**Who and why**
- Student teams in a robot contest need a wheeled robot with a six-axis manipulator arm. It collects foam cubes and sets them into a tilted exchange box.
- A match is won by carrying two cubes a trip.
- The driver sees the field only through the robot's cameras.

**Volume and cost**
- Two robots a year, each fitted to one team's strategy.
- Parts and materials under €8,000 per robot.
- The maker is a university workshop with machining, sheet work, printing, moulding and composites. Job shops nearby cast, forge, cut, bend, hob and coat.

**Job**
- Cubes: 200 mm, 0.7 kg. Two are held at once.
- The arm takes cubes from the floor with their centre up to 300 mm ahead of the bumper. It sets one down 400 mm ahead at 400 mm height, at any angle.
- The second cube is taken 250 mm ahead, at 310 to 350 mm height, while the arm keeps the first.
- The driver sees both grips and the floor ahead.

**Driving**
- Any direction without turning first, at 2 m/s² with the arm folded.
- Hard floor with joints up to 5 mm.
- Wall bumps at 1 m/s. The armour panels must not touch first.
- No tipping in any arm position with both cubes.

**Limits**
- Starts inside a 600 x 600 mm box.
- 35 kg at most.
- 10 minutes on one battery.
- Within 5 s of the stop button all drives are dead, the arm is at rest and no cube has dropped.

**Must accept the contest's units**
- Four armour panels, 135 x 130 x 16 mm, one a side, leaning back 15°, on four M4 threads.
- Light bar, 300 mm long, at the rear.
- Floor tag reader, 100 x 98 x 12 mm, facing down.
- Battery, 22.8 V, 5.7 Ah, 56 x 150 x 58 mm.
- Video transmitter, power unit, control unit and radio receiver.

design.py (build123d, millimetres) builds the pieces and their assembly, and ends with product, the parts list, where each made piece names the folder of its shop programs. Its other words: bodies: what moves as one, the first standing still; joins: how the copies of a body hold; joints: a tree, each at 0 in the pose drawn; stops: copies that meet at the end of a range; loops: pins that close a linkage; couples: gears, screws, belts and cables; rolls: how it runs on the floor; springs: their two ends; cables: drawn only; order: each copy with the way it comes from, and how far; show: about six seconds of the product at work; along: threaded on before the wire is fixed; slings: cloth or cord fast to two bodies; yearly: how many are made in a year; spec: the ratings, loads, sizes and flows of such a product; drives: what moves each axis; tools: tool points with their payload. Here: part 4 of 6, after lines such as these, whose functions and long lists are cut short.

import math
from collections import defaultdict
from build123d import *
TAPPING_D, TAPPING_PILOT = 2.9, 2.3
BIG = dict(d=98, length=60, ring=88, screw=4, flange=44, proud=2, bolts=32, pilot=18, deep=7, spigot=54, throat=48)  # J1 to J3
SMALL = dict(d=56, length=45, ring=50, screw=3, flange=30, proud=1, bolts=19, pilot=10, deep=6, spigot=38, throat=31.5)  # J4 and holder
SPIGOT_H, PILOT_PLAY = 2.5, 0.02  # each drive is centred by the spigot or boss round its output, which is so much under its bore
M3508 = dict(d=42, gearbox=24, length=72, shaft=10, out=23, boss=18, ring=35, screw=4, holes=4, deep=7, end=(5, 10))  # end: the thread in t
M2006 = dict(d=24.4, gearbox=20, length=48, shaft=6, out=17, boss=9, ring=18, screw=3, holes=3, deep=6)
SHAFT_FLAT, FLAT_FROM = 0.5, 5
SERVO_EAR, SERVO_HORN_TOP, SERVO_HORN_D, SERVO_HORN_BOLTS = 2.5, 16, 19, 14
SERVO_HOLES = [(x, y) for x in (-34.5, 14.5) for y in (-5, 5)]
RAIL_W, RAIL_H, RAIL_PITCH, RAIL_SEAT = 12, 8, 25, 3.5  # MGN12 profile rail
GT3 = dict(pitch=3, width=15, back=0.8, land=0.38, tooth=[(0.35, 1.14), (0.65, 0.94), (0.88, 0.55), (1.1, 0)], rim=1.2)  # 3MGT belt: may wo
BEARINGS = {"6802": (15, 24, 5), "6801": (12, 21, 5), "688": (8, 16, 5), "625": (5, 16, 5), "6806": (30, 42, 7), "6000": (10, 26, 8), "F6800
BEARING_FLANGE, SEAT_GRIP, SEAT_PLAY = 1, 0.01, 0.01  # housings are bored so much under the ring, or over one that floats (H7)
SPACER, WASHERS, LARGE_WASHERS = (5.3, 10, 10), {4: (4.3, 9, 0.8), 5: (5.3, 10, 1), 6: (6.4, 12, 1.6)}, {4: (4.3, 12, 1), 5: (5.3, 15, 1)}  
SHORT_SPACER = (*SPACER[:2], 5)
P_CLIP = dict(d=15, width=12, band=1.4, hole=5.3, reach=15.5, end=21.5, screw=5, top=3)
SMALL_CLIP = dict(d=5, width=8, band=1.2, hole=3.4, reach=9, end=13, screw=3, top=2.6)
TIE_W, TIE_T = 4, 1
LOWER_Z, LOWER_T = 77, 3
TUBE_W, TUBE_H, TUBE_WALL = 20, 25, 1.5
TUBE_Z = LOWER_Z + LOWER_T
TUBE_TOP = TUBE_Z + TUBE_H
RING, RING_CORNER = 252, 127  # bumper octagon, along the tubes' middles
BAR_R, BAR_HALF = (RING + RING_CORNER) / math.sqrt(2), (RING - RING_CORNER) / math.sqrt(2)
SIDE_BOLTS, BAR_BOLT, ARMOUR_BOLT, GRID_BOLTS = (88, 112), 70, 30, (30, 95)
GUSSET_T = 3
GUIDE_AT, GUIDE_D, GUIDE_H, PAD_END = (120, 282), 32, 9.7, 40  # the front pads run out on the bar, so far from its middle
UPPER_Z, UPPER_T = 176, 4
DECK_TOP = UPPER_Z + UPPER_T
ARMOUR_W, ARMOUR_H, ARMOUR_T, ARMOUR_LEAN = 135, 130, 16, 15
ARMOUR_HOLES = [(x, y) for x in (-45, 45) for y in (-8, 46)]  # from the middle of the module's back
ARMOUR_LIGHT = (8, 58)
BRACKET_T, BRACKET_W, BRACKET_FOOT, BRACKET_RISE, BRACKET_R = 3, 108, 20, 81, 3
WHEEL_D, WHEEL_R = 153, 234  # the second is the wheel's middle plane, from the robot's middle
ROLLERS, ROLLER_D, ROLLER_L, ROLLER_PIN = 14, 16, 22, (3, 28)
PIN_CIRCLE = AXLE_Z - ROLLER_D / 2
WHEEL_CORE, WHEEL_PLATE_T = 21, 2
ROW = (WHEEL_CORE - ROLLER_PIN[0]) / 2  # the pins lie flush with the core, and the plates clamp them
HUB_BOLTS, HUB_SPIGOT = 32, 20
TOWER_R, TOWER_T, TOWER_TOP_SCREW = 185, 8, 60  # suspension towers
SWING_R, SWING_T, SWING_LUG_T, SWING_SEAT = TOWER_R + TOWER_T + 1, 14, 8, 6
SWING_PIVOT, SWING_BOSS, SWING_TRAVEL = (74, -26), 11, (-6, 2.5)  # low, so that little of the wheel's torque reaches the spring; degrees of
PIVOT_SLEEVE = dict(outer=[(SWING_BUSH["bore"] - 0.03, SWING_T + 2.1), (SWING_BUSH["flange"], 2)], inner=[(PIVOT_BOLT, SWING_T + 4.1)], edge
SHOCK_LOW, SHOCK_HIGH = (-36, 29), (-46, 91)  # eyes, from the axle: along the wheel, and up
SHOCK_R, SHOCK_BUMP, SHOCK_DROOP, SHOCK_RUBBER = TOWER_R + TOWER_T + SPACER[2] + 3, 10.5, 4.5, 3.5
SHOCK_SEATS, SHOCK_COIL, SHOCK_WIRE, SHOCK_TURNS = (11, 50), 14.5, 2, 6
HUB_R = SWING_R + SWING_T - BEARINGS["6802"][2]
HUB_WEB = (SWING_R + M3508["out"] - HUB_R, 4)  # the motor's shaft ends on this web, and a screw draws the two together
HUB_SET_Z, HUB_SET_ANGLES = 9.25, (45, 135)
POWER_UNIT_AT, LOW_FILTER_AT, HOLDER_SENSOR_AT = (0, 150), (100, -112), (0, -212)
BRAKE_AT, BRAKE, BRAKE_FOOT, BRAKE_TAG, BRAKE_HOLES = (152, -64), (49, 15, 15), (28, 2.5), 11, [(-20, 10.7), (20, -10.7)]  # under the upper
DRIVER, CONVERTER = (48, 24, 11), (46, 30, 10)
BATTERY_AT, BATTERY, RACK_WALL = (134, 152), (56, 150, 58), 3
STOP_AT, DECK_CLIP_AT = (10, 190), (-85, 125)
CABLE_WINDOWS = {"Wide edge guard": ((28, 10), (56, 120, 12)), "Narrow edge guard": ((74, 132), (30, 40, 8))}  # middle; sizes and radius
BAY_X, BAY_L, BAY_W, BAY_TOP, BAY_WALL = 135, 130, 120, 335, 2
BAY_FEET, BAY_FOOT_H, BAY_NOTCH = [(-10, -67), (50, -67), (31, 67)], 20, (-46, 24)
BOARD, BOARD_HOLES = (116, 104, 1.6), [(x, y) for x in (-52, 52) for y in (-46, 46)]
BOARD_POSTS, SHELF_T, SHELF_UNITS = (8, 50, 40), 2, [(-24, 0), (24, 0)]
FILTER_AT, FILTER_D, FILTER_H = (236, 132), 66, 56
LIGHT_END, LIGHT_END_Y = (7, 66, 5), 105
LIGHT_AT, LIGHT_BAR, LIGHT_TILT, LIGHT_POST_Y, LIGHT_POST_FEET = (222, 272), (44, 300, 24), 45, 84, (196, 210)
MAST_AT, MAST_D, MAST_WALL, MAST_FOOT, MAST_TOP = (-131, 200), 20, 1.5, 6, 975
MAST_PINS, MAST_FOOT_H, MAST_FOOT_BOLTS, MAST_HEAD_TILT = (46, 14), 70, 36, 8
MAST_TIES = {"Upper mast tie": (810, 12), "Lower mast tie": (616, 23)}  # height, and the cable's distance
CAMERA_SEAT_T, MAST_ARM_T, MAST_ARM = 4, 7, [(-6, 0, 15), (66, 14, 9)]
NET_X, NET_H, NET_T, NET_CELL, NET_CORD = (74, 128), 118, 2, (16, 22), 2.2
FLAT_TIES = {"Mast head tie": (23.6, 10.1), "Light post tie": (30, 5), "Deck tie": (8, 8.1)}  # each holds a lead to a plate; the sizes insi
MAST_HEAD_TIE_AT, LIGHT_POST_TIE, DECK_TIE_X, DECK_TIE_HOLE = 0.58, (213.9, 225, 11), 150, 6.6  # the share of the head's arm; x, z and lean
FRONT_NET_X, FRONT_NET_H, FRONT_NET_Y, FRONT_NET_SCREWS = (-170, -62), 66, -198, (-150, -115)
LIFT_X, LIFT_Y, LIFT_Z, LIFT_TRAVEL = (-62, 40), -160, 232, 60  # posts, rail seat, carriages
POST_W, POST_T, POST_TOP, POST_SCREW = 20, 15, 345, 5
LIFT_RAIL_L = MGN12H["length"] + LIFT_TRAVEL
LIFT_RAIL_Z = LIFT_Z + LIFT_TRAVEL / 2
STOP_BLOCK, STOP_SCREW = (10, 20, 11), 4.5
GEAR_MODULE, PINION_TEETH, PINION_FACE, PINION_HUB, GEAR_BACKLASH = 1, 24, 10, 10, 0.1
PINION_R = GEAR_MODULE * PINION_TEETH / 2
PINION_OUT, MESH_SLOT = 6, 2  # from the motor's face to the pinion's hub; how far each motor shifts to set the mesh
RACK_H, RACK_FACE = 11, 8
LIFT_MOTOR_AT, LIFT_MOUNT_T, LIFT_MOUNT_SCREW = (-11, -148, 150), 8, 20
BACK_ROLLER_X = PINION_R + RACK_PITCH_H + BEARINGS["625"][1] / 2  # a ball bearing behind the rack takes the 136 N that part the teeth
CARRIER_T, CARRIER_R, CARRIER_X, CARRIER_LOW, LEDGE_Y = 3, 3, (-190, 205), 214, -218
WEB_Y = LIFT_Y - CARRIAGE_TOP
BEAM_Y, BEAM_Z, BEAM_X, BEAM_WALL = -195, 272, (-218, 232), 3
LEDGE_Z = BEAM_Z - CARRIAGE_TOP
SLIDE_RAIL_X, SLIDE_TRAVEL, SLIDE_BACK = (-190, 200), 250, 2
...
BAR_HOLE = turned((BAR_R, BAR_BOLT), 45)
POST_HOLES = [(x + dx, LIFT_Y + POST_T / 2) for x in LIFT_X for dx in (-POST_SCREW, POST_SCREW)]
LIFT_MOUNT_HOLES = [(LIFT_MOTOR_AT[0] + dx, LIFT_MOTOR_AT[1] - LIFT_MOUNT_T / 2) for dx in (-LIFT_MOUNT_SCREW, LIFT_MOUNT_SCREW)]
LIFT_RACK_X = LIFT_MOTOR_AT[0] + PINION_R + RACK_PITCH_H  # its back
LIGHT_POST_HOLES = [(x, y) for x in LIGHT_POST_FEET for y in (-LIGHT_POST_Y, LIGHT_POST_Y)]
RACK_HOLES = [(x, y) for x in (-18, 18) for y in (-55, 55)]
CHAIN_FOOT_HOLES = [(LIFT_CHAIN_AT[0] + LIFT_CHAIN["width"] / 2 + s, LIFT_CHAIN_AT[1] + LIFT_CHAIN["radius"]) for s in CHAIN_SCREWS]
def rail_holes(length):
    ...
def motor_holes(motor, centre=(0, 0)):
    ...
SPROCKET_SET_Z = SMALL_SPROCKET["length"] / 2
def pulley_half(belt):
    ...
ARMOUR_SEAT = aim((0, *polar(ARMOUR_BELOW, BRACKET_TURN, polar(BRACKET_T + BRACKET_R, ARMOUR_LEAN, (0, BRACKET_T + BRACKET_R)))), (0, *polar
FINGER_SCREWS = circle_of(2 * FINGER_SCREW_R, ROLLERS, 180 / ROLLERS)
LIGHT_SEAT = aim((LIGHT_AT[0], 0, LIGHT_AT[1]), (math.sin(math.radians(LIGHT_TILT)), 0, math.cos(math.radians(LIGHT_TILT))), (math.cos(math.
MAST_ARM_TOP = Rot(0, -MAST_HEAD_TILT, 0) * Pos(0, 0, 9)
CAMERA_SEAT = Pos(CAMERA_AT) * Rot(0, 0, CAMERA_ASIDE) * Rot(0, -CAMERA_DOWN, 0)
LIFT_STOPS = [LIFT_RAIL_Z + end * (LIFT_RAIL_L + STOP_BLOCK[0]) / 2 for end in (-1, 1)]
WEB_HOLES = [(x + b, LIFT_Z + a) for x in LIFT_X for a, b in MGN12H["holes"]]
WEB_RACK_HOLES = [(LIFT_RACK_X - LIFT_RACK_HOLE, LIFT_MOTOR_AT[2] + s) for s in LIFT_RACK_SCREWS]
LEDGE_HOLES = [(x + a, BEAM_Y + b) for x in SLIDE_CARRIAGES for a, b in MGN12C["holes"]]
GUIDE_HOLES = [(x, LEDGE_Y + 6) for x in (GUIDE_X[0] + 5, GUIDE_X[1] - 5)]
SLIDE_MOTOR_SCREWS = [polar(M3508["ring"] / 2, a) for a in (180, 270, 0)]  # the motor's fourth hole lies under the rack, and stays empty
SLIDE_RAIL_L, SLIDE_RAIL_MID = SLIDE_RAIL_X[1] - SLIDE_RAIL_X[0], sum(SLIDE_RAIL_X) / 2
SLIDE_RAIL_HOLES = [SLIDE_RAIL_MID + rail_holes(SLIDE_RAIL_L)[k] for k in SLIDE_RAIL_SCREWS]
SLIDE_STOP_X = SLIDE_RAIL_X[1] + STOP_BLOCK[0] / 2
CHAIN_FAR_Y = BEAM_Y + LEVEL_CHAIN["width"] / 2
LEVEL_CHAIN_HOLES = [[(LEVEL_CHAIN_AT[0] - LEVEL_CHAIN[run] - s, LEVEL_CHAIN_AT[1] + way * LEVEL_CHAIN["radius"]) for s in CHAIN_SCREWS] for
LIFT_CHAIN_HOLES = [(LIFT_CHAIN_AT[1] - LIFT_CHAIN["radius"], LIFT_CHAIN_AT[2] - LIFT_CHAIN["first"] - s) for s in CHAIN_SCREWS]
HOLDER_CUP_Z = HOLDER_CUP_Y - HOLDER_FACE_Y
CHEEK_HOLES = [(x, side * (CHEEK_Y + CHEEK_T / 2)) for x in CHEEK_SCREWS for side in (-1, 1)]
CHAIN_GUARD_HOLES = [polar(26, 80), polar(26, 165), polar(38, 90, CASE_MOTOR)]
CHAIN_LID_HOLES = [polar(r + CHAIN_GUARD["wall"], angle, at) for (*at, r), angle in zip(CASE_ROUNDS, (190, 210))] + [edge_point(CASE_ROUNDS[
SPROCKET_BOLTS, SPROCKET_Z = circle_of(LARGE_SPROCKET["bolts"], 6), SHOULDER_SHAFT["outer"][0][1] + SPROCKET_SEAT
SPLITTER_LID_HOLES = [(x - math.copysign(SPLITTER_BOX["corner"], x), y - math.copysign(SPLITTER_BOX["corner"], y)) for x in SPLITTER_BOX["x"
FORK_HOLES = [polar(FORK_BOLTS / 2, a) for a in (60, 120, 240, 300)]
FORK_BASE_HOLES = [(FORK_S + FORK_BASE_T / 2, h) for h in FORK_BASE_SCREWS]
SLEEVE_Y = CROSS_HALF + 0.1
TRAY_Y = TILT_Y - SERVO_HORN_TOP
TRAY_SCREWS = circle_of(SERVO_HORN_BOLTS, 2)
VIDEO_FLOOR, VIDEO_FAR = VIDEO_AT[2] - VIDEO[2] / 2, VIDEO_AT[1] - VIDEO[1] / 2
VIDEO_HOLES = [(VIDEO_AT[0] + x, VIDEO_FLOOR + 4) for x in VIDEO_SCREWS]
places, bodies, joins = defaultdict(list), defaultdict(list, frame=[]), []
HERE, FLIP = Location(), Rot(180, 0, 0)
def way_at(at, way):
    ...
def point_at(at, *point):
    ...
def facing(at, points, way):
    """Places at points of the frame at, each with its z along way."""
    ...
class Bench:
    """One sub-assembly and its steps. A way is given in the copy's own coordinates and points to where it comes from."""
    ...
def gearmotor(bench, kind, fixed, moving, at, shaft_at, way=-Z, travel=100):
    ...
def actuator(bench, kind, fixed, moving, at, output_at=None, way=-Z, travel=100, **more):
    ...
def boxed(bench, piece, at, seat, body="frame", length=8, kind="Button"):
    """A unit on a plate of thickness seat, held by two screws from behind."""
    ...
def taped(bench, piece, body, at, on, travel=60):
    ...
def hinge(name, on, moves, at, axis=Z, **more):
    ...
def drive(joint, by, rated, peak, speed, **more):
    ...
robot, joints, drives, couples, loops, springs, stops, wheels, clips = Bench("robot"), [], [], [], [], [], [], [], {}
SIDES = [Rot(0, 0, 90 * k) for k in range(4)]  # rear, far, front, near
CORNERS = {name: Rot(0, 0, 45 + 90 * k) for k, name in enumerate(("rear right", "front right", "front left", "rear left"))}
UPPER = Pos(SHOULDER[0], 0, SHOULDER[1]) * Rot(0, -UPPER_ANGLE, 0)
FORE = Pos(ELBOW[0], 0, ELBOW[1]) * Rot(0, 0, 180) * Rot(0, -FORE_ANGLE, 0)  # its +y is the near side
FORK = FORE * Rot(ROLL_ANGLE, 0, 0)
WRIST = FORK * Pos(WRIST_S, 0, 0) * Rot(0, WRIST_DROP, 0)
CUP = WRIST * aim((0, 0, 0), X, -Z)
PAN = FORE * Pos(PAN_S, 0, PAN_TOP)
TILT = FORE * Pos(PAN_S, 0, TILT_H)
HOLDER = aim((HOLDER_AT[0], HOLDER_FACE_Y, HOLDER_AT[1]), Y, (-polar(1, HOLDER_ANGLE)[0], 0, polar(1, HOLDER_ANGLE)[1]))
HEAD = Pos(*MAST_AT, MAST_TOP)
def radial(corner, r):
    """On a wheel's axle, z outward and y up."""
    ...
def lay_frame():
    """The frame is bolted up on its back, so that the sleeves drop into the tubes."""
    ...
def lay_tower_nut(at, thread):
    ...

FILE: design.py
def lay_wheel(name, corner):
    wheel, swing, bench = f"{name} wheel", f"{name} swing arm", Bench(f"{name} wheel")
    mid = radial(corner, WHEEL_R) * Rot(0, 0, -90)  # a roller of the outer row stands on the floor
    bench.put("Wheel core", wheel, mid)
    tread = []
    for plate, row in (("Wheel plate", mid), ("Wheel ring", mid * Rot(0, 0, 90) * FLIP)):
        spots = [row * Rot(0, 0, 360 * k / ROLLERS) * Pos(PIN_CIRCLE, 0, ROW) * Rot(90, 0, 0) for k in range(ROLLERS)]
        for spot in spots:
            roller = f"wheel roller {len(places['Wheel roller']) + 1}"
            tread.append(bench.unit([("Wheel roller", roller, spot), ("Roller pin", wheel, spot * Pos(0, 0, -ROLLER_PIN[1] / 2))], Y, 30)[0])
            hinge(roller, wheel, roller, spot)
        bench.put(plate, wheel, row * Pos(0, 0, WHEEL_CORE / 2), travel=30)
        bench.screws("Tapping", TAPPING_D, 9.5, wheel, row, at_z(FINGER_SCREWS, WHEEL_CORE / 2 + WHEEL_PLATE_T), Z)
    press, hub_at = Bench(f"{name} hub"), mid * Pos(0, 0, HUB_R - WHEEL_R)
    hub = press.put("Wheel hub", wheel, hub_at)
    joins.append([press.unit([("Bearing 6802 inner ring", wheel, hub_at), ("Bearing 6802 outer ring", swing, hub_at)], -Z, 20)[0], hub, "press"])
    bench.mount(press, way_at(hub_at, -Z), 30)
    bench.screws("Button", 4, 30, wheel, mid, at_z(circle_of(HUB_BOLTS, 4), WHEEL_CORE / 2 + WHEEL_PLATE_T), Z)

    module, at = Bench(swing), radial(corner, SWING_R)
    arm = module.put("Swing arm", swing, at)
    for bush in (at * Pos(*SWING_PIVOT, SWING_T), at * Pos(*SWING_PIVOT, 0) * FLIP):
        joins.append([module.put("Flanged bush", swing, bush, travel=20), arm, "press"])
    motor = gearmotor(module, "M3508", swing, wheel, at, at * Rot(0, 0, -45))
    module.screws("Cap", 4, 12, swing, at, at_z(motor_holes(M3508), SWING_SEAT), Z)
    robot.mount(module, -Z, 70)
    pivot, pin = [radial(corner, TOWER_R) * Pos(*spot, 0) for spot in (SWING_PIVOT, SHOCK_HIGH)]
    robot.put("Pivot sleeve", "frame", pivot * Pos(0, 0, TOWER_T), travel=25)
    robot.screws("Button", 6, 40, "frame", pivot, [(0, 0, TOWER_T + length_of(PIVOT_SLEEVE))], Z)
    lay_tower_nut(pivot, 6)

    eyes = [point_at(radial(corner, SHOCK_R), *eye, 0) for eye in (SHOCK_LOW, SHOCK_HIGH)]
    shock = aim(eyes[0], Vector(*eyes[1]) - Vector(*eyes[0]), way_at(corner, X))
    upper, lower = radial(corner, TOWER_R + TOWER_T) * Pos(*SHOCK_HIGH, 0), at * Pos(*SHOCK_LOW, SWING_LUG_T)
    robot.put("Large washer M4", swing, lower, travel=10)
    body, rod, seat = f"{name} shock", f"{name} shock rod", shock * Pos(0, 0, SHOCK_SEATS[0])
    coil = robot.unit([("Shock body", body, shock), ("Shock rod", rod, shock), ("Shock spring", body, seat), ("Shock bump rubber", rod, seat)], X, 60)[2]
    robot.put("Spacer M5x10", "frame", upper, Y, 30)
    robot.put("Washer M5", "frame", radial(corner, SHOCK_R + 3.1) * Pos(*SHOCK_HIGH, 0), travel=10)
    robot.put("Shoulder screw 5x25", "frame", pin, travel=45)
    lay_tower_nut(pin, 4)
    robot.put("Shoulder screw 5x6", swing, lower * Pos(0, 0, LARGE_WASHERS[4][2]), travel=30)
    robot.mount(bench, way_at(corner, X), 100)
    robot.screws("Cap", 5, 12, wheel, hub_at, [(0, 0, sum(HUB_WEB))], Z, 30)
    for angle, flat in zip(HUB_SET_ANGLES, (SHAFT_FLAT, 0)):
        robot.screws("Set", 4, 6, wheel, hub_at, [(*polar(M3508["shaft"] / 2 - flat + 6, angle), HUB_SET_Z)], polar(1, angle))

    hinge(swing, "frame", swing, at * Pos(*SWING_PIVOT, 0), range=list(SWING_TRAVEL))  # the bump rubber and the end of the shock's stroke stop it
    hinge(wheel, swing, wheel, mid)
    hinge(f"{name} shock", "frame", f"{name} shock", upper, range=[-10, 10])
    joints.append({"name": f"{name} shock stroke", "type": "slide", "on": f"{name} shock", "moves": f"{name} shock rod", "at": point_at(shock, 0, 0, 30), "axis": way_at(shock, Z), "range": [-SHOCK_DROOP, SHOCK_BUMP]})
    loops.append({"between": [f"{name} shock rod", swing], "at": eyes[0], "axis": way_at(corner, X)})
    springs.append({"copy": coil, "from": [f"{name} shock", point_at(shock, 0, 0, SHOCK_SEATS[1])], "to": [f"{name} shock rod", point_at(shock, 0, 0, SHOCK_SEATS[0])]})
    drive(wheel, motor, 3, 4.5, 2800)
    wheels.append([wheel, *tread])


def lay_sleeves(points):
    robot.many("Crush sleeve", "frame", facing(HERE, at_z(quarters(points), TUBE_Z + TUBE_WALL), Z), travel=30)


def lay_guide_roller(at, posted):
    """The roller runs on a spacer, which its bolt clamps between two washers. Under a deck post the bolt comes from below."""
    name, washer = f"guide roller {len(places['Guide roller']) + 1}", LARGE_WASHERS[5][2]
    low = at * Pos(0, 0, -washer - SPACER[2])
    robot.put("Large washer M5", "frame", at * FLIP, travel=20)
    robot.put("Spacer M5x10", "frame", low, -Z, 20)
    robot.put("Guide roller", name, low * Pos(0, 0, (SPACER[2] - GUIDE_H) / 2), -Z, 20)
    robot.put("Large washer M5", "frame", low * FLIP, travel=20)
    top = at * Pos(0, 0, GUSSET_T)
    if not posted:
        robot.put("Spacer M5x5", "frame", top, travel=20)
        top *= Pos(0, 0, SHORT_SPACER[2])
    ends = [top, low * Pos(0, 0, -washer) * FLIP][::-1 if posted else 1]
    robot.screws("Button", 5, 25 if posted else 30, "frame", ends[0], [(0, 0, 0)], Z)
    robot.put("Deck post" if posted else "Lock nut M5", "frame", ends[1], travel=20)
    hinge(name, "frame", name, at)


def lay_bumpers():
    robot.many("Side tube", "frame", [s * Pos(RING, 0, TUBE_Z) * Rot(0, 0, -90) for s in SIDES], Y, 40)
    lay_sleeves([(RING, end * y) for end in (-1, 1) for y in (ARMOUR_BOLT, *SIDE_BOLTS)])
    for side in SIDES:
        bench, foot = Bench(f"armour {len(places['Armour module']) + 1}"), side * Pos(RING + TUBE_W / 2, 0, TUBE_TOP) * Rot(0, 0, -90)
        seat = foot * ARMOUR_SEAT
        bench.put("Armour bracket", "frame", foot)
        bench.unit([("Armour module", "frame", seat)] + [("Armour light", "frame", seat * Pos(end * (ARMOUR_W / 2 + 2 - ARMOUR_LIGHT[0] / 2), 0, ARMOUR_T - 8)) for end in (-1, 1)], travel=30)
        bench.screws("Button", 4, 10, "frame", seat, at_z(ARMOUR_HOLES, -BRACKET_T), -Z)
        robot.mount(bench, Z)
        bolts = [(RING, end * ARMOUR_BOLT) for end in (-1, 1)]
        robot.screws("Button", 4, 40, "frame", side, at_z(bolts, LOWER_Z), -Z)
        robot.nuts(4, "frame", side, at_z(bolts, TUBE_TOP + BRACKET_T), Z)
    robot.many("Bumper bar", "frame", [c * Pos(BAR_R, 0, TUBE_Z) * Rot(0, 0, -90) for c in CORNERS.values()], Y, 40)
    lay_sleeves([BAR_HOLE, BAR_HOLE[::-1]])
    top = TUBE_TOP + GUSSET_T
    for k, side in enumerate(SIDES):
        for end in (1, -1):
            robot.put("Corner gusset", "frame", side * (Pos(0, 0, TUBE_TOP) if end > 0 else Pos(0, 0, top) * FLIP), end * Z, 30)
            bolts, bar = [(RING, end * y) for y in SIDE_BOLTS], [(BAR_HOLE[1], end * BAR_HOLE[0])]
            netted = (k, end) == (3, 1)
            if netted:
                robot.put("Side net", "frame", Pos(NET_X[0], -RING - 10, top))
                robot.screws("Button", 4, 40, "frame", side, at_z(bolts, top + 3), Z)
            robot.screws("Button", 4, 35, "frame", side, at_z(bar + bolts * (not netted), top), Z)
            robot.nuts(4, "frame", side, at_z(bolts + bar, TUBE_Z), -Z)
            at = side * Pos(GUIDE_AT[1], end * GUIDE_AT[0], TUBE_TOP)
            if k == 2:  # the front has pads in place of rollers
                robot.put("Corner pad", "frame", side * (Pos(0, 0, TUBE_Z) if end > 0 else Pos(0, 0, TUBE_TOP) * FLIP), -end * Z, 40)
                robot.screws("Button", 5, 35, "frame", at, [(0, 0, GUSSET_T)], Z)
                robot.nuts(5, "frame", at, [(0, 0, -TUBE_H)], -Z)
            else:
                lay_guide_roller(at, k < len(DECK_POSTS) and end > 0)


def lay_clip(name, bench, body, at, length, size=P_CLIP):
    """Grips the harness; at is its screw's place, and its ring lies toward -x."""
    clips[name] = bench.put("Cable clip" if size is P_CLIP else "Small cable clip", body, at * Pos(-size["reach"], 0, 0), travel=20)
    bench.screws("Button", size["screw"], length, body, at, [(0, 0, size["top"])], Z)


def clip_place(frame, clip, y, way):
    """On a plate of a link, whose face lies at y and looks along way."""
    (s, h), angle = clip
    along, up = polar(-1, angle)
    return frame * aim((s, y, h), way, (along, 0, up))


def lay_upper_deck():
    bench = Bench("upper deck")
    deck = bench.put("Upper deck", "frame", Pos(0, 0, UPPER_Z))
    width, height = FLAT_TIES["Deck tie"]
    joins.append([bench.put("Deck tie", "frame", aim((DECK_TIE_X - TIE_W / 2, FRONT_NET_Y + width / 2, UPPER_Z + height / 2), X, -Y), in_place="tied"), deck, "tie"])
    for piece, (middle, _) in CABLE_WINDOWS.items():
        bench.put(piece, "frame", Pos(*middle, UPPER_Z), in_place="threaded")  # pushed onto the edge, bit by bit
    clip = Pos(*DECK_CLIP_AT, DECK_TOP) * Rot(0, 0, 90) * Pos(P_CLIP["reach"], 0, 0)
    lay_clip("deck", bench, "frame", clip, 16)
    bench.nuts(5, "frame", clip, [(0, 0, -UPPER_T)], -Z)

    def from_below(kind, d, length, points):
        bench.screws(kind, d, length, "frame", HERE, at_z(points, UPPER_Z), -Z)

    yaw, at = Bench("yaw unit"), Pos(YAW_X, 0, DECK_TOP)
    yaw.put("Yaw base", "frame", at)
    motor = actuator(yaw, "Large actuator", "frame", "turret", at * Rot(0, 0, -120), at)
    yaw.screws("Cap", 4, 10, "frame", at, at_z(circle_of(BIG["ring"], 6), YAW_BASE_SEAT), Z)
    ring = Pos(YAW_X, 0, YAW_RING_Z)
    yaw.unit([("Yaw ring outer", "frame", ring), ("Yaw ring inner", "turret", ring)], travel=30)
    yaw.screws("Cap", 5, 16, "frame", ring, at_z(circle_of(YAW_RING["outer"], 8, 22.5), YAW_RING["width"] - 5.4), Z)
    yaw.put("Yaw shim", "turret", at * Pos(0, 0, BIG["proud"]), travel=50)
    yaw.put("Yaw hub", "turret", at, travel=50)
    yaw.screws("Cap", 5, 16, "turret", at, at_z(circle_of(YAW_RING["inner"], 8), YAW_TOP - DECK_TOP - YAW_HUB_SINK), Z)
    yaw.screws("Cap", 4, 12, "turret", at, at_z(circle_of(BIG["bolts"], 6), 8), Z)
    bench.mount(yaw, Z, 100)
    from_below("Button", 4, 10, circle_of(YAW_BASE_BOLTS, 6, 30, (YAW_X, 0)))
    hinge("J1", "frame", "turret", ring, range=[-150, 150])  # J1 and J2 reach their ends only with the arm unfolded, and pass the mast upright
    drive("J1", motor, 20, 40, 120)

    carriages, blocks = [], []
    for x in LIFT_X:
        bench.put("Lift post", "frame", Pos(x, LIFT_Y, DECK_TOP))
        from_below("Cap", 4, 16, [p for p in POST_HOLES if abs(p[0] - x) < POST_W])
        rail = aim((x, LIFT_Y, LIFT_RAIL_Z), -Y, Z)
        bench.put("Lift rail", "frame", rail, travel=60)
        bench.screws("Cap", 3, 10, "frame", rail, [(s, 0, RAIL_SEAT) for s in rail_holes(LIFT_RAIL_L)], Z)
        carriages.append(bench.put("Lift carriage", "lift", rail * Pos(LIFT_Z - LIFT_RAIL_Z, 0, 0), X, 140))
        for z in LIFT_STOPS:
            stop = aim((x, LIFT_Y, z), -Y, Z)
            blocks.append(bench.put("Stop block", "frame", stop, travel=60))
            bench.screws("Cap", 3, 12, "frame", stop, [(0, y, STOP_BLOCK[2] - 5) for y in (-STOP_SCREW, STOP_SCREW)], Z)
    stops.extend({"joint": "lift", "at": at, "between": [carriages[0], block]} for at, block in zip((0, LIFT_TRAVEL), blocks))
    lift, at = Bench("lift motor"), aim(LIFT_MOTOR_AT, -Y, X)
    lift.put("Lift motor mount", "frame", at)
    motor = gearmotor(lift, "M3508", "frame", "lift pinion", at * Rot(0, 0, 180), at)
    lift.screws("Button", 4, 14, "frame", at, at_z(motor_holes(M3508), LIFT_MOUNT_T), Z)
    pinion = lay_pinion(lift, "lift pinion", at)
    roller = at * Pos(BACK_ROLLER_X, 0, LIFT_MOUNT_T + SPACER[2])
    lift.put("Spacer M5x10", "frame", roller * Pos(0, 0, -SPACER[2]), travel=20)
    lift.unit([("Bearing 625 outer ring", "back roller", roller), ("Bearing 625 inner ring", "frame", roller)], travel=20)
    lift.screws("Button", 5, 25, "frame", roller, [(0, 0, BEARINGS["625"][2])], Z)
    hinge("back roller", "frame", "back roller", roller)
    bench.mount(lift, -Z, 80)
    bench.screws("Button", 4, 12, "frame", HERE, at_z(LIFT_MOUNT_HOLES, DECK_TOP), Z)
    joints.append({"name": "lift", "type": "slide", "on": "frame", "moves": "lift", "at": [LIFT_X[0], LIFT_Y, LIFT_Z], "axis": [0, 0, 1], "range": [0, LIFT_TRAVEL]})
    hinge("lift pinion", "frame", "lift pinion", at)
    couples.append({"follows": "lift pinion", "drive": "lift", "ratio": math.degrees(1 / PINION_R), "between": [pinion, "Lift rack-1"]})
    drive("lift", motor, 250, 375, 200)

    for at in (Pos(*LOW_FILTER_AT, UPPER_Z) * FLIP, Pos(*FILTER_AT, DECK_TOP) * Rot(0, 0, 90)):
        boxed(bench, "Vacuum filter", at, UPPER_T)
    at = Pos(*BRAKE_AT, UPPER_Z) * FLIP
    bench.put("Brake resistor", "frame", at, travel=30)
    bench.screws("Cap", 3, 6, "frame", at, at_z(BRAKE_HOLES, BRAKE_FOOT[1]), Z)
    light = Bench("light bar")
    posts = light.many("Light bar post", "frame", [Pos(0, y, 0) for y in (-LIGHT_POST_Y, LIGHT_POST_Y)])
    x, z, lean = LIGHT_POST_TIE
    joins.append([light.put("Light post tie", "frame", Pos(x, 7.5 - LIGHT_POST_Y, z) * Rot(0, lean, 0), in_place="tied"), posts[0], "tie"])
    lenses = [("Light bar lens", 0, 0)] + [("Light bar end lens", -LIGHT_BAR[0] / 2, y) for y in (-LIGHT_END_Y, LIGHT_END_Y)]
    housing, *windows = light.unit([("Light bar", "frame", LIGHT_SEAT)] + [(piece, "frame", LIGHT_SEAT * Pos(x, y, LIGHT_BAR[2] - 3)) for piece, x, y in lenses])
    joins.extend([housing, window, "glue"] for window in windows)
    light.screws("Button", 3, 8, "frame", LIGHT_SEAT, [(x, y, -4) for x in (-9, 9) for y in (-LIGHT_POST_Y, LIGHT_POST_Y)], -Z)
    bench.mount(light, Z)
    from_below("Tapping", TAPPING_D, 13, LIGHT_POST_HOLES)
    boxed(bench, "Emergency stop", Pos(*STOP_AT, DECK_TOP), UPPER_T)
    at = Pos(*BATTERY_AT, DECK_TOP)
    bench.unit([("Battery rack", "frame", at), ("Battery", "frame", at * Pos(0, 0, 7))])
    from_below("Button", 3, 8, shifted(RACK_HOLES, BATTERY_AT))
    robot.mount(bench, Z)
    robot.screws("Button", 4, 12, "frame", HERE, at_z(TOWER_TOP_HOLES, DECK_TOP), Z)
    robot.screws("Button", 5, 12, "frame", HERE, at_z(DECK_POSTS, DECK_TOP), Z)
    robot.put("Lift drag chain", "frame", aim(LIFT_CHAIN_AT, -X, Z), in_place="threaded")
    robot.screws("Button", 3, 8, "frame", HERE, at_z(CHAIN_FOOT_HOLES, DECK_TOP + 3), Z)


def lay_set_screws(bench, body, at, d, length, z, tips):
    """The first lies along x and a second along y; tips are the radii that they bear on."""
    for way, tip in zip((X, Y), tips):
        bench.screws("Set", d, length, body, at, [way * (tip + length) + Z * z], way)


def lay_pinion(bench, body, at):
    name = bench.put("Pinion", body, at * Pos(0, 0, PINION_OUT), travel=40)
    lay_set_screws(bench, body, at, 4, 5, PINION_OUT + PINION_HUB / 2, (M3508["shaft"] / 2 - SHAFT_FLAT, M3508["shaft"] / 2))
    return name


def lay_electronics():
    bay, z = Pos(BAY_X, 0, 0), DECK_TOP
    tiers = [None, ("Controller", "Controller"), ("Referee control unit", "Radio receiver")]
    for height, units in zip(BOARD_POSTS, tiers):
        robot.many(f"Standoff M3x{height}", "frame", facing(bay, at_z(BOARD_HOLES, z), Z), travel=20)
        z += height
        if units:
            shelf = Bench(f"shelf {len(places['Shelf']) + 1}")
            shelf.put("Shelf", "frame", bay * Pos(0, 0, z))
            for piece, spot in zip(units, SHELF_UNITS):
                boxed(shelf, piece, bay * Pos(*spot, z + SHELF_T) * Rot(0, 0, 90), SHELF_T, length=6)
            robot.mount(shelf, Z, 120)
        else:
            robot.put("Power board", "frame", bay * Pos(0, 0, z))
        z += SHELF_T if units else BOARD[2]
    robot.screws("Button", 3, 6, "frame", bay, at_z(BOARD_HOLES, z), Z)
    robot.put("Slotted cover", "frame", bay * Pos(0, 0, DECK_TOP), travel=180)
    robot.screws("Cap", 3, 25, "frame", bay, at_z(BAY_FEET, DECK_TOP + BAY_FOOT_H), Z)

def lay_slide():
    bench = Bench("side slide")
    bench.put("Slide beam", "slide", Pos(0, BEAM_Y, BEAM_Z))
    under = Pos(0, BEAM_Y, BEAM_Z) * FLIP
    carriages = bench.unit([("Slide rail", "slide", under * Pos(SLIDE_RAIL_MID, 0, 0))] + [("Slide carriage", "lift", under * Pos(x, 0, 0)) for x in SLIDE_CARRIAGES], travel=30)[1:]
    bench.screws("Cap", 3, 8, "slide", under, [(x, 0, RAIL_SEAT) for x in SLIDE_RAIL_HOLES], Z)
    stop = bench.put("Stop block", "slide", under * Pos(SLIDE_STOP_X, 0, 0), travel=30)
    bench.screws("Cap", 3, 10, "slide", under, [(SLIDE_STOP_X, y, STOP_BLOCK[2] - 5) for y in (-STOP_SCREW, STOP_SCREW)], Z)
    rack = bench.put("Slide rack", "slide", aim((SLIDE_MOTOR_X, BEAM_Y - TUBE_W / 2, SLIDE_RACK_Z), -Y, X), travel=30)
    bench.screws("Button", 3, 8, "slide", HERE, [(SLIDE_MOTOR_X + x, BEAM_Y - TUBE_W / 2 + BEAM_WALL, SLIDE_RACK_Z) for x in SLIDE_RACK_SCREWS], Y, 30)

    carrier, web, ledge = Bench("carrier"), WEB_Y - CARRIER_T, LEDGE_Z - CARRIER_T
    plate = carrier.put("Slide carrier", "lift", HERE)
    carrier.put("Lift rack", "lift", aim((LIFT_RACK_X, WEB_Y + RACK_FACE / 2, LIFT_MOTOR_AT[2]), -X, Z), Y, 30)
    carrier.screws("Button", 3, 10, "lift", HERE, at_y(WEB_RACK_HOLES, web), -Y)
    guard = carrier.put("Driver guard", "lift", HERE, Y, 30)
    carrier.screws("Tapping", TAPPING_D, 9.5, "lift", HERE, at_y(GUARD_SCREWS, web), -Y)
    taped(carrier, "Motor driver C620", "lift", aim((sum(GUARD_X) / 2, WEB_Y + 2, GUARD_Z[1] - 34), Y, Z), guard)
    carrier.put("Beam guide", "lift", HERE, travel=50)
    carrier.screws("Tapping", TAPPING_D, 9.5, "lift", HERE, at_z(GUIDE_HOLES, ledge), -Z)
    carrier.put("Honeycomb plate", "lift", upright(LEDGE_Y), travel=30)
    carrier.screws("Tapping", TAPPING_D, 9.5, "lift", HERE, [(x, LEDGE_Y - HONEY_T, GUIDE_TOP - 6) for x in GUIDE_SCREWS], -Y)
    bench.mount(carrier, -Z, 80)
    bench.screws("Button", 3, 6, "lift", HERE, at_z(LEDGE_HOLES, ledge), -Z)
    at = Pos(SLIDE_MOTOR_X, SLIDE_MOTOR_Y, ledge)
    motor = gearmotor(bench, "M3508", "lift", "slide pinion", at * Rot(0, 0, 135), at * Rot(0, 0, -90))
    pinion = lay_pinion(bench, "slide pinion", at * Rot(0, 0, -90))
    bench.screws("Button", 4, 8, "lift", at, at_z(SLIDE_MOTOR_SCREWS, CARRIER_T), Z)  # tightened with the pinion in mesh
    post = bench.put("Chain post", "lift", HERE, Y, 40)
    bench.screws("Tapping", TAPPING_D, 9.5, "lift", HERE, at_y(CHAIN_POST_SCREWS, web), -Y)

    holder = Bench("holder")
    box = holder.put("Holder box", "slide", HERE)
    face = HOLDER * Pos(0, 0, -SMALL["proud"])
    case = aim(point_at(face), Y, -X)
    turn = actuator(holder, "Small actuator", "slide", "holder", case, face, path=[[0, -SPIGOT_H - 0.2, 0], [0, 0, 100]])
    holder.screws("Button", 3, 8, "slide", case, at_z(circle_of(SMALL["ring"], 6), BOX_FAR_WALL), Z)
    holder.put("Chain anchor", "slide", HERE, travel=50)
    holder.screws("Tapping", TAPPING_D, 9.5, "slide", HERE, at_y(ANCHOR_SCREWS, BOX_Y[0]), -Y)
    joins.append([holder.put("Hole plug", "slide", aim((HOLDER_AT[0], BOX_Y[0] - BOX_BOSS[1], HOLDER_AT[1]), -Y), travel=20), box, "snap"])
    joins.append([holder.put("Cable tie", "slide", Pos(sum(BOX_X) / 2, sum(BOX_Y) / 2, BOX_Z[1] - 16), in_place="tied"), box, "tie"])
    cup, neck = Bench("holder cup"), HOLDER * aim((HOLDER_NECK, HOLDER_ASIDE, HOLDER_CUP_Z), X, Z)
    cup.put("Holder bracket", "holder", HOLDER)
    cup.unit([("Holder cup collar", "holder", neck), ("Holder cup", "holder", neck * Pos(0, 0, 16))], travel=50)
    cup.put("Cup nut", "holder", neck * Pos(0, 0, -6) * FLIP * Rot(0, 0, 30), travel=20)
    holder.mount(cup, Y, 60)
    holder.screws("Cap", 3, 16, "holder", HOLDER, at_z(circle_of(SMALL["bolts"], 6), 12), Z)
    bench.mount(holder, -X, 60)
    bench.screws("Button", 3, 35, "slide", HERE, at_y(BOX_SCREWS, BOX_Y[0]), -Y)
    robot.put("Front net", "frame", Pos(FRONT_NET_X[0], FRONT_NET_Y, DECK_TOP))
    robot.screws("Button", 3, 8, "frame", HERE, [(x, FRONT_NET_Y + 10, DECK_TOP + 3) for x in FRONT_NET_SCREWS], Z)
    robot.mount(bench, None, path=[[0, -15.2, 0], [0, 0, 400]])
    robot.screws("Button", 3, 6, "lift", HERE, at_y(WEB_HOLES, web), -Y)

    chain = robot.put("Level drag chain", "lift", Pos(LEVEL_CHAIN_AT[0], 0, LEVEL_CHAIN_AT[1]) * upright(BEAM_Y), in_place="threaded")
    for piece, (x, run) in CHAIN_TIES.items():
        joins.append([robot.put(piece, "lift", aim((x, BEAM_Y, LEVEL_CHAIN_AT[1] + run * LEVEL_CHAIN["radius"]), -X, Z), in_place="tied"), chain, "tie"])
    robot.screws("Tapping", TAPPING_D, 9.5, "lift", HERE, at_y(LEVEL_CHAIN_HOLES[0], CHAIN_FAR_Y - 2), -Y)
    robot.screws("Tapping", TAPPING_D, 9.5, "slide", HERE, at_y(LEVEL_CHAIN_HOLES[1], CHAIN_FAR_Y), Y)
    robot.screws("Tapping", TAPPING_D, 9.5, "lift", HERE, [(CHAIN_POST_X[1] + 2, y, z) for y, z in LIFT_CHAIN_HOLES], X)

    joints.append({"name": "slide", "type": "slide", "on": "lift", "moves": "slide", "at": [SLIDE_CARRIAGES[1], BEAM_Y, BEAM_Z], "axis": [-1, 0, 0], "range": [-SLIDE_BACK, SLIDE_TRAVEL]})
    stops.extend([{"joint": "slide", "at": -SLIDE_BACK, "between": [box, plate]}, {"joint": "slide", "at": SLIDE_TRAVEL, "between": [stop, carriages[1]]}])
    hinge("slide pinion", "lift", "slide pinion", at)
    couples.append({"follows": "slide pinion", "drive": "slide", "ratio": math.degrees(1 / PINION_R), "between": [pinion, rack]})
    drive("slide", motor, 250, 375, 400)
    hinge("holder", "slide", "holder", HOLDER, range=[-HOLDER_ANGLE, 90 - HOLDER_ANGLE])
    drive("holder", turn, 3, 7, 90)


def lay_pulley(bench, piece, body, at, screw, flat):
    name = bench.put(piece, body, at, -Z, 70)
    lay_set_screws(bench, body, at, 3, screw, 0, [flat])
    return name


def lay_idler(bench):
    """Two ball bearings run on the chain's back. The jack screw pushes their post in, and its nut locks it."""
    along, up = polar(1, IDLER_ANGLE)
    unit, at = Bench("idler"), aim((IDLER_AT[0], -CHEEK_Y, IDLER_AT[1]), Y, (along, 0, up))
    post = unit.put("Idler post", "turret", at * Pos(0, 0, -IDLER_SPIGOT[1]))
    for k in (1, 2):
        seat = at * Pos(0, 0, IDLER_SEAT - k * IDLER_W)
        joins.append([unit.unit([("Bearing 6000 inner ring", "turret", seat), ("Bearing 6000 outer ring", "belt idler", seat)], -Z, 40)[0], post, "press"])
    bench.mount(unit, Y, 70)
    jack, line = Bench("jack screw"), at * aim((0, 0, -CHEEK_T / 2), X, Y)
    jack.screws("Cap", 4, JACK_L, "turret", line, [(0, 0, IDLER_SPIGOT[0] / 2 + JACK_L)], Z)
    jack.put("Nut M4", "turret", line * Pos(0, 0, JACK_SEAT), -Z, 25)
    bench.mount(jack, way_at(line, Z), 25)
    return at


def lay_reach_stop(bench):
    unit, at = Bench("reach stop"), Pos(SHOULDER[0], 0, SHOULDER[1]) * upright(0) * Rot(0, 0, REACH_ANGLE) * Pos(*BUFFER_BAR_AT, 0)
    unit.put("Buffer bar", "turret", at)
    for seat in facing(at, [(0, -STOP_BAR[1] / 2, z) for z in (-BUFFER_Y, BUFFER_Y)], -Y):
        cap = unit.unit([("Reach buffer plate", "turret", seat), ("Reach buffer rubber", "turret", seat), ("Reach buffer plate", "turret", seat * Pos(0, 0, BUFFER["height"]) * FLIP)], travel=20)[2]
        unit.screws("Button", BUFFER["screw"], 12, "turret", seat, [(0, 0, -STOP_BAR[1])], -Z)
        stops.append({"joint": "J2", "at": J2_RANGE[1], "between": ["Strike bar-1", cap]})
    bench.mount(unit, Y, 70)


def lay_shoulder():
    bench, outer = Bench("shoulder"), CHEEK_Y + CHEEK_T
    base = Pos(YAW_X, 0, TURRET_TOP)
    near = bench.put("Near cheek", "turret", base * upright(-CHEEK_Y))
    guard = Pos(SHOULDER[0], 0, SHOULDER[1]) * upright(-CHEEK_Y)
    bench.put("Chain guard", "turret", guard, -Z, 30)
    bench.screws("Button", 3, 8, "turret", guard, at_z(CHAIN_GUARD_HOLES, -CHAIN_GUARD["wall"]), -Z)
    chain = aim((SHOULDER_MOTOR[0], SHOULDER_CHAIN_Y, SHOULDER_MOTOR[1]), Y, (SHOULDER[0] - SHOULDER_MOTOR[0], 0, SHOULDER[1] - SHOULDER_MOTOR[1]))
    small = chain * Rot(0, 0, band_phase(*SHOULDER_DRIVE, SHOULDER_TURN)[1])
    case, output = aim((SHOULDER_MOTOR[0], -outer, SHOULDER_MOTOR[1]), Y, X) * Rot(0, 0, -60), small * Pos(0, 0, -outer - SHOULDER_CHAIN_Y)
    motor = actuator(bench, "Large actuator", "turret", "shoulder pulley", case, output)
    bench.screws("Cap", 4, 14, "turret", case, at_z(circle_of(BIG["ring"], 6), CHEEK_T), Z)
    bench.put("Pulley shaft", "shoulder pulley", output, travel=40)
    bench.screws("Cap", 4, 12, "shoulder pulley", output, at_z(circle_of(BIG["bolts"], 6), 7), Z)
    floor = SMALL_SPROCKET["bore"] / 2 - key_depth(PULLEY_KEY)
    bench.put("Key 5x5", "shoulder pulley", output * aim((floor, 0, PULLEY_KEY_Z), X, Z), travel=20)
    sprockets = [bench.put("Small sprocket", "shoulder pulley", small, travel=70)]
    lay_set_screws(bench, "shoulder pulley", small, SMALL_SPROCKET["screw"], 6, SPROCKET_SET_Z, [floor + PULLEY_KEY[1]])
    spindle, shaft_at = Bench("shoulder shaft"), UPPER * aim((0, -UPPER_Y, 0), Y, X)
    inner = [bench.bearing("6806", "turret", "upper arm", shaft_at * Pos(0, 0, UPPER_Y - outer), near, -Z)]
    shaft, large = spindle.put("Shoulder shaft", "upper arm", shaft_at), shaft_at * Pos(0, 0, SPROCKET_Z - LARGE_SPROCKET["tooth"])
    sprockets.append(spindle.put("Large sprocket", "upper arm", large, -Z, 40))
    spindle.screws("Button", 5, 12, "upper arm", large, at_z(SPROCKET_BOLTS, 0), -Z)
    bench.mount(spindle, Y, 70)
    band = bench.put("Shoulder chain", "turret", chain, in_place="wound")  # fed round both sprockets and closed by its connecting link
    idler = lay_idler(bench)
    lid = guard * Pos(0, 0, -CHAIN_GUARD["width"] - CHAIN_GUARD["wall"])
    bench.put("Chain guard lid", "turret", lid, -Z, 60)
    bench.screws("Tapping", TAPPING_D, 9.5, "turret", lid, at_z(CHAIN_LID_HOLES, 0), -Z)
    lay_reach_stop(bench)
    bench.screws("Button", 4, 16, "turret", HERE, at_y(BUFFER_BAR_SCREWS, -outer), -Y)
    far = bench.put("Far cheek", "turret", base * upright(outer), -Z, 40)
    bench.screws("Button", 4, 16, "turret", HERE, at_y(BUFFER_BAR_SCREWS, outer), Y)
    bench.put("Large washer M5", "turret", idler * Pos(0, 0, CHEEK_Y + outer), travel=10)
    bench.screws("Button", 5, 16, "turret", idler, [(0, 0, CHEEK_Y + outer + LARGE_WASHERS[5][2])], Z)
    lay_clip("cheek", bench, "turret", base * aim((CHEEK_CLIP_SCREW[0], outer, CHEEK_CLIP_SCREW[1]), Y, -Z), 10)
    inner.append(bench.bearing("6806", "turret", "upper arm", shaft_at * Pos(0, 0, UPPER_Y + outer - BEARINGS["6806"][2]), far))
    joins.extend([ring, shaft, "press"] for ring in inner)
    bench.bearing("6801", "turret", "shoulder pulley", output * Pos(0, 0, 2 * outer - BEARINGS["6801"][2]), far)
    bench.put("Large washer M5", "shoulder pulley", output * Pos(0, 0, 2 * outer), travel=10)
    bench.screws("Button", 5, 10, "shoulder pulley", output, [(0, 0, 2 * outer + LARGE_WASHERS[5][2])], Z)
    dowels = facing(shaft_at, at_z(SHOULDER_DOWELS, 2 * UPPER_Y + UPPER_PLATE_T - SHOULDER_DOWEL[1]), Z)
    joins.extend([pin, shaft, "press"] for pin in bench.many("Dowel pin", "upper arm", dowels, travel=20))
    bench.put("Turret plate", "turret", Pos(YAW_X, 0, YAW_TOP), -Z, 30)
    bench.screws("Countersunk", 4, 16, "turret", Pos(YAW_X, 0, YAW_TOP), at_z(CHEEK_HOLES, 0), -Z)
    rest, back = aim((REST[0], -outer, REST[1]), -Y), -outer - BIG["length"]
    post = bench.put("Rest post", "turret", rest, travel=30)
    bench.screws("Button", 4, 16, "turret", rest, [(0, 0, -CHEEK_T)], -Z)
    joins.append([buffer := bench.put("Rest buffer", "turret", rest, travel=80), post, "press"])
    stops.append({"joint": "J2", "at": J2_RANGE[0], "between": ["Near arm plate-1", buffer]})
    bench.put("Rest plate", "turret", base * upright(back), travel=30)
    bench.screws("Button", 4, 8, "turret", HERE, at_y(circle_of(BIG["ring"], 6, 0, SHOULDER_MOTOR) + [REST], back - REST_PLATE_T), -Y)
    robot.mount(bench, Z, 300)
    robot.screws("Cap", 4, 12, "turret", Pos(YAW_X, 0, TURRET_TOP), at_z(TURRET_SCREWS, 0), Z)
    hinge("J2", "turret", "upper arm", UPPER, -Y, range=list(J2_RANGE))
    hinge("shoulder pulley", "turret", "shoulder pulley", small, -Z)
    hinge("belt idler", "turret", "belt idler", idler)
    couples.append({"follows": "shoulder pulley", "drive": "J2", "between": sprockets, "belt": band})
    drive("J2", motor, 38, 76, 90)


def wrist_turn(side):
    """The angle of a sleeve's flats from its belt's line of centres."""
    return -side * WRIST_DROP


def lay_wrist():
    """The differential: both side gears together pitch the cross, against each other they roll the cup."""
    bench = Bench("wrist")
    cross = bench.put("Wrist cross", "wrist", CUP)
    for side in (1, -1):
        joins.append([bench.put("Cross pin", "wrist", WRIST * aim((0, side * CROSS_PIN_FROM, 0), side * Y), travel=20), cross, "press"])
    for z, way in ((CROSS_HALF - 5, Z), (-CROSS_BACK, -Z)):
        bench.bearing("688", "wrist", "cup", CUP * Pos(0, 0, z), cross, way)
    shaft, gear_at = Bench("cup spindle"), CUP * Rot(0, 0, 90 + 180 / BEVEL_TEETH)
    shaft.put("Cup spindle", "cup", gear_at * Pos(0, 0, -CROSS_BACK - SPINDLE_PROUD))
    gear = lay_mitre_gear(shaft, "cup", gear_at, -Z)
    bench.mount(shaft, way_at(CUP, Z), 50)
    union = CUP * Pos(0, 0, -CROSS_BACK - SPINDLE_PROUD) * FLIP
    bench.unit([("Rotary union stem", "cup", union), ("Rotary union elbow", "wrist", union)], travel=20)
    sleeves = []
    for side, name in ((1, "near"), (-1, "far")):
        sleeve, at = Bench(f"{name} sleeve"), WRIST * aim((0, 0, 0), side * Y, X)
        sleeves.append(sleeve.put("Wrist sleeve", f"{name} sleeve", at * Pos(0, 0, SLEEVE_Y)))
        couples.append({"follows": f"{name} sleeve", "drive": "J6", "ratio": -1, "between": [lay_mitre_gear(sleeve, f"{name} sleeve", at, -Z), gear]})
        bench.mount(sleeve, way_at(at, Z), 50)
        hinge(f"{name} sleeve", "wrist", f"{name} sleeve", at)
    bench.many("Fork post", "fork", facing(FORK, at_y(FORK_POSTS, -FORK_Y), Y), Z, 80)
    motors = []
    for side, name, s, teeth, sleeve in zip((1, -1), ("near", "far"), WRIST_MOTOR_S, WRIST_BELTS, sleeves):
        half, face = Bench(f"{name} fork half"), side * (FORK_Y + FORK_T)
        plate = half.put(f"{name.capitalize()} fork plate", "fork", FORK * upright(max(face, side * FORK_Y)))
        joins.append([half.bearing("F6800", "fork", f"{name} sleeve", FORK * aim((WRIST_S, side * (FORK_Y - BEARING_FLANGE), 0), side * Y), plate, -Z), sleeve, "press"])
        if side > 0:
            lay_clip("near fork", half, "fork", clip_place(FORK, FORK_CLIP, face, Y), 6)
        else:
            lay_clip("far fork", half, "fork", clip_place(FORK, FORK_SMALL_CLIP, -FORK_Y, Y), 6, SMALL_CLIP)
            at = FORK * aim((WRIST_S - WRIST_STOP[0], -FORK_Y, 0), Y)
            stop = half.put("Wrist stop", "fork", at, travel=20)
            half.screws("Button", 4, 12, "fork", at, [(0, 0, -FORK_T)], -Z)
            stops.extend({"joint": "J5", "at": angle, "between": [cross, stop]} for angle in J5_RANGE)
        bench.mount(half, way_at(FORK, side * Y), 80)
        bench.screws("Button", 4, 10, "fork", FORK, at_y(FORK_POSTS, face), side * Y)
        belt, at = [FORK * aim((s, y, 0), way * Y, X) for y, way in ((side * (WRIST_PULLEY_Y + pulley_half(GT3)), -side), (face, side))]
        turn = wrist_turn(side)
        small, large = belt * Rot(0, 0, band_phase(GT3, WRIST_TEETH, teeth, turn)[1]), belt * Pos(WRIST_S - s, 0, 0) * Rot(0, 0, turn)
        unit = Bench(f"{name} wrist motor")
        unit.put("Wrist motor plate", "fork", at)
        motors.append(gearmotor(unit, "M2006", "fork", f"{name} wrist motor", at, aim(point_at(at), way_at(at, Z), way_at(small, X))))
        unit.screws("Button", 3, 6, "fork", at, at_z(motor_holes(M2006), MOTOR_PLATE_T), Z)
        pulleys = [lay_pulley(unit, "Pulley 3M 16", f"{name} wrist motor", small, 3, M2006["shaft"] / 2 - SHAFT_FLAT)]
        bench.mount(unit, way_at(FORK, side * Y), 70)
        pulleys.append(lay_pulley(bench, "Pulley 3M 24", f"{name} sleeve", large, 4, D_FLAT))
        couples.append({"follows": f"{name} wrist motor", "drive": f"{name} sleeve", "between": pulleys, "belt": bench.put(f"{name.capitalize()} wrist belt", "fork", belt, in_place="wound")})
        bench.screws("Button", 3, 6, "fork", at, [(x, 0, MOTOR_PLATE_T) for x in MOTOR_PLATE_SCREWS], Z, 30)  # tightened with the belt drawn taut
        hinge(f"{name} wrist motor", "fork", f"{name} wrist motor", at)
    front = CUP * Pos(0, 0, length_of(CUP_SPINDLE) - CROSS_BACK - SPINDLE_PROUD)
    bench.put("O-ring", "cup", front * Pos(0, 0, -CUP_SPINDLE["inner"][-1][1] / 2), travel=10)
    bench.unit([("Arm cup plate", "cup", front), ("Arm cup", "cup", front * Pos(0, 0, 4))], travel=30)
    hood = Bench("wrist cover")
    cover = hood.put("Wrist cover", "fork", FORK)
    for y in (-25, 25):
        taped(hood, "Motor driver C610", "fork", FORK * Pos(sum(HOOD_S) / 2, y, HOOD_H[1] - HOOD_WALL) * FLIP, cover, 8)
    bench.mount(hood, way_at(FORK, Z), 50)
    for side in (1, -1):
        bench.screws("Button", 3, 30, "fork", FORK, at_y(HOOD_SCREWS, side * HOOD_Y), side * Y)
    hinge("J5", "fork", "wrist", WRIST, -Y, range=list(J5_RANGE))
    hinge("J6", "wrist", "cup", CUP, range=[-180, 180])
    drive("J5", motors[0], 2.8, 5, 180, **{"with": "J6"})
    drive("J6", motors[1], 2.8, 5, 240, **{"with": "J5"})
    return bench


def lay_mitre_gear(bench, body, at, way):
    name = bench.put("Mitre gear", body, at, way, 50)
    lay_set_screws(bench, body, at, 3, 4, BEVEL_SET, [D_FLAT])
    return name


def lay_camera_head():
    bench = Bench("camera head")
    base = bench.put("Camera base", "forearm", FORE)
    taped(bench, "Servo converter", "forearm", FORE * aim((69, -13, 32 + CONVERTER[0] / 2), -Y, Z), base, 30)
    at = FORE * Pos(PAN_S, 0, PAN_H) * Rot(0, 0, 180)
    pan = bench.unit([("Servo case", "forearm", at), ("Servo horn", "camera pan", at)], travel=50)
    bench.screws("Tapping", TAPPING_D, 9.5, "forearm", at, at_z(SERVO_HOLES, SERVO_EAR), Z)
    bench.put("Pan bracket", "camera pan", PAN, travel=30)
    bench.screws("Button", 3, 10, "camera pan", PAN, at_z(circle_of(SERVO_HORN_BOLTS, 4, 45), PAN_FOOT), Z)
    at = TILT * aim((0, TILT_Y, 0), -Y, -X)
    tilt = bench.unit([("Servo case", "camera pan", at), ("Servo horn", "camera tilt", at * Rot(0, 0, 45))], -Z, 50)
    bench.screws("Tapping", TAPPING_D, 9.5, "camera pan", at, at_z(SERVO_HOLES, 0), -Z)
    bench.put("Camera tray", "camera tilt", TILT, -Y, 80)
    bench.screws("Button", 3, 8, "camera tilt", TILT, at_y(TRAY_SCREWS, TRAY_Y - TRAY_WALL), -Y)
    bench.put("Video transmitter", "camera tilt", TILT * Pos(VIDEO_AT), travel=50)
    bench.screws("Button", 3, 8, "camera tilt", TILT, at_y(VIDEO_HOLES, VIDEO_FAR - 3), -Y)
    hinge("camera pan", "forearm", "camera pan", PAN, range=[-90, 90])
    hinge("camera tilt", "camera pan", "camera tilt", TILT, -Y, range=[-45, 45])
    drive("camera pan", pan, 0.65, 2, 180)
    drive("camera tilt", tilt, 0.65, 2, 180)
    return bench


def lay_forearm():
    bench, at, rolled = Bench("forearm"), *[frame * aim((ROLL_S, 0, 0), X, Y) for frame in (FORE, FORK)]
    housing = bench.put("Roll housing", "forearm", at)
    roll = actuator(bench, "Small actuator", "forearm", "fork", at, rolled)  # its socket looks up, away from the upper arm
    bench.screws("Cap", 3, 45, "forearm", at, at_z(circle_of(SMALL["ring"], 6), ROLL_L), Z)
    width = BEARINGS["6806"][2]
    bench.bearing("6806", "forearm", "fork", at * Pos(0, 0, ROLL_LIP), housing)
    bench.put("Roll spacer", "forearm", at * Pos(0, 0, ROLL_LIP + width), travel=50)
    bench.bearing("6806", "forearm", "fork", at * Pos(0, 0, ROLL_L - width), housing)
    bench.put("Roll shaft", "fork", rolled * Pos(0, 0, -0.5), travel=60)
    bench.screws("Cap", 3, 10, "fork", rolled, at_z(circle_of(SMALL["bolts"], 6), 6), Z)
    base = rolled * Pos(0, 0, FORK_S - ROLL_S)
    bench.put("Fork base", "fork", base, travel=20)
    bench.screws("Cap", 4, 16, "fork", base, at_z(FORK_HOLES, FORK_BASE_T), Z)
    saddle = at * aim((0, ROLL_H / 2, ROLL_L - 12), Y, X)
    bench.put("Cable saddle", "forearm", saddle, travel=20)
    bench.screws("Button", 3, 8, "forearm", saddle, [(x, 0, 3) for x in SADDLE_SCREWS], Z)
    face = FORE_Y + FORE_PLATE_T
    bench.put("Far forearm plate", "forearm", FORE * upright(-FORE_Y), travel=30)
    bench.screws("Button", 4, 10, "forearm", FORE, at_y(ROLL_SCREWS, -face), -Y)
    box = FORE * aim((SPLITTER_S, -face, 0), -Y, X)
    board = box * Pos(0, 0, BOARD_POSTS[0])
    bench.put("Splitter box", "forearm", box, travel=20)
    bench.put("Bus splitter", "forearm", board, travel=60)
    bench.screws("Cap", 3, 16, "forearm", board, at_z(SPLITTER_HOLES, SPLITTER[2]), Z, 60)
    output = UPPER * aim((UPPER_L, FORE_Y, 0), Y, X)
    elbow = actuator(bench, "Large actuator", "forearm", "upper arm", FORE * aim((0, -FORE_Y, 0), -Y, Z) * Rot(0, 0, -60), output)
    bench.screws("Button", 4, 8, "forearm", FORE, at_y(circle_of(BIG["ring"], 6, 90), -face), -Y)
    bench.mount(lay_camera_head(), way_at(FORE, Y), 100)
    near = Bench("near forearm plate")
    near.put("Near forearm plate", "forearm", FORE * upright(face))
    pin = near.put("Elbow pin", "forearm", FORE * aim((0, face - ELBOW_PIN["outer"][0][1], 0), Y, X), travel=20)
    near.screws("Countersunk", 3, 6, "forearm", FORE, at_y(circle_of(ELBOW_PIN_BOLTS, 4), FORE_Y), -Y)
    bench.mount(near, way_at(FORE, Y), 30)
    bench.screws("Button", 4, 10, "forearm", FORE, at_y(ROLL_SCREWS, face), Y)
    bench.screws("Button", 4, 8, "forearm", FORE, at_y(circle_of(BIG["ring"], 6, 90), face), Y)
    for side in (-1, 1):
        bench.screws("Tapping", TAPPING_D, 9.5, "forearm", FORE, at_y(PAN_BASE_SCREWS, side * face), side * Y)
    lay_clip("forearm", bench, "forearm", clip_place(FORE, FOREARM_CLIP, face, Y), 6)
    bench.put("Elbow hub", "upper arm", output, travel=20)
    bench.mount(lay_wrist(), way_at(FORE, X), 60)
    for side in (-1, 1):
        bench.screws("Button", 4, 10, "fork", FORK, at_y(FORK_BASE_HOLES, side * (FORK_Y + FORK_T)), side * Y)
    hinge("J3", "upper arm", "forearm", FORE, -Y, range=list(J3_RANGE))
    hinge("J4", "forearm", "fork", at, range=[-180 - ROLL_ANGLE, 180 - ROLL_ANGLE])
    drive("J3", elbow, 20, 40, 120)
    drive("J4", roll, 3, 7, 180)
    return bench, pin

def lay_arm():
    face, body = UPPER_Y + UPPER_PLATE_T, "upper arm"
    for side in (-1, 1):
        robot.put("Shim 30x35x1", body, UPPER * aim((0, side * (CHEEK_Y + CHEEK_T), 0), side * Y), travel=20)
    far = Bench("far arm plate")
    far.put("Far arm plate", body, UPPER * upright(face))
    boxed(far, "Vacuum sensor", UPPER * aim((SENSOR_AT[0], UPPER_Y, SENSOR_AT[1]), -Y, Z), UPPER_PLATE_T, body)
    posts = far.many("Arm post", body, facing(UPPER, at_y(UPPER_POSTS, UPPER_Y), -Y), travel=20)
    far.put("Strike bar", body, UPPER * upright(0) * Rot(0, 0, STRIKE_ANGLE) * Pos(*STRIKE_BAR_AT, 0), travel=20)
    far.screws("Button", 4, 12, body, UPPER, at_y(UPPER_POSTS + STRIKE_SCREWS, face), Y)
    for name, y in (("Far", UPPER_Y), ("Near", REST_L - UPPER_Y)):
        joins.append([buffer := far.put("Rest buffer", body, UPPER * aim(at_y(UPPER_POSTS, y)[0], -Y), travel=90), posts[0], "press"])
        stops.append({"joint": "J3", "at": J3_RANGE[0], "between": [f"{name} forearm plate-1", buffer]})
    lay_clip("far arm", far, body, clip_place(UPPER, FAR_ARM_CLIP, face, Y), 6)  # its screw ends inside the plate, behind which the cheek passes
    robot.mount(far, Y, 100)
    robot.screws("Button", 4, 12, body, UPPER, at_y(SHOULDER_SCREWS, face), Y)
    forearm, pin = lay_forearm()
    robot.mount(forearm, -Y, 160)
    robot.screws("Button", 4, 16, body, UPPER, at_y(circle_of(BIG["bolts"], 6, 0, (UPPER_L, 0)), face), Y)
    near = Bench("near arm plate")
    plate = near.put("Near arm plate", body, UPPER * upright(-UPPER_Y))
    joins.append([near.bearing("F6800", body, "forearm", UPPER * aim((UPPER_L, BEARING_FLANGE - UPPER_Y, 0), -Y), plate, -Z), pin, "press"])
    robot.mount(near, None, path=[[0, -20, 0], [0, 0, 30], [0, -200, 0]])
    robot.screws("Button", 4, 12, body, UPPER, at_y(SHOULDER_HOLES + UPPER_POSTS + STRIKE_SCREWS, -face), -Y)
    lay_clip("near arm", robot, body, clip_place(UPPER, NEAR_ARM_CLIP, -face, -Y), 8)
    end = UPPER * aim((UPPER_L, -face, 0), -Y)
    robot.put("Large washer M4", "forearm", end, travel=10)
    robot.screws("Button", 4, 10, "forearm", end, [(0, 0, 1)], Z)
    cover, at = Bench("shoulder cover"), UPPER * upright(-face)
    shell = cover.put("Shoulder cover", body, at)
    taped(cover, "Label plate", body, at * Pos(*LABEL_AT, COVER_H) * Rot(0, 0, LABEL_TURN), shell, 10)
    robot.mount(cover, None, path=[[0, -5, 0], [0, 0, 50], [0, -200, 0]])
    robot.screws("Cap", 3, 8, body, at, at_z(COVER_SCREWS, 4.5), Z)
    box = places["Splitter box"][0]
    robot.put("Splitter lid", "forearm", box, travel=30)  # when the leads lie in their notches
    robot.screws("Tapping", TAPPING_D, 16, "forearm", box, at_z(SPLITTER_LID_HOLES, sum(SPLITTER_BOX[k] for k in ("height", "rim", "wall"))), Z)
    for k, piece in LOOP_TIES.items():
        before, spot, after = [Vector(p) for p in J4_LOOP[k - 1:k + 2]]
        way = (spot - before).normalized() + (after - spot).normalized()
        robot.put(piece, "forearm" if k < J4_LOOP_TURNS else "fork", aim(spot, way, Y.cross(way)), in_place="tied")
    for piece, (spot, way) in ARM_TIES.items():
        robot.put(piece, body, aim(spot, way, Y.cross(Vector(way))), in_place="tied")


def lay_mast():
    bench, foot = Bench("mast"), Pos(*MAST_AT, DECK_TOP)
    tube = bench.put("Mast tube", "frame", foot * Pos(0, 0, MAST_FOOT))
    for piece, (z, _) in MAST_TIES.items():
        joins.append([bench.put(piece, "frame", Pos(*MAST_AT, z), in_place="tied"), tube, "tie"])
    bench.put("Mast foot", "frame", foot, -Z, 80)
    head = bench.put("Mast head", "frame", HEAD, travel=50)
    root, tip = [Vector(x, y, FLAT_TIES["Mast head tie"][1] / 2 - MAST_ARM_T) for x, y, _ in MAST_ARM]
    joins.append([bench.put("Mast head tie", "frame", HEAD * MAST_ARM_TOP * aim(root + (tip - root) * MAST_HEAD_TIE_AT, tip - root, (tip - root).cross(Z)), in_place="tied"), head, "tie"])
    for at, z in ((foot, MAST_PINS[0]), (HEAD, -MAST_PINS[1])):  # the sockets take the bending; these bolts only pin the tube, and their lock nuts are run up lightly
        bench.screws("Button", 4, 35, "frame", at, [(0, -14, z)], -Y)
        bench.nuts(4, "frame", at, [(0, 14, z)], Y)
    boxed(bench, "Mast camera", HEAD * CAMERA_SEAT, CAMERA_SEAT_T)
    robot.mount(bench, None, path=[[0, 0, 10], [0, 150, 0]])
    robot.screws("Button", 4, 10, "frame", foot, at_z(circle_of(MAST_FOOT_BOLTS * math.sqrt(2), 4, 45), MAST_FOOT), Z)


lay_frame()
for corner_name, corner_at in CORNERS.items():
    lay_wheel(corner_name, corner_at)
lay_bumpers()
lay_upper_deck()
lay_electronics()
lay_shoulder()
lay_arm()
lay_slide()
lay_mast()


# ================================================================ what each piece is
def made(material, finish, **more):
    return {"material": material, "finish": finish, **more}
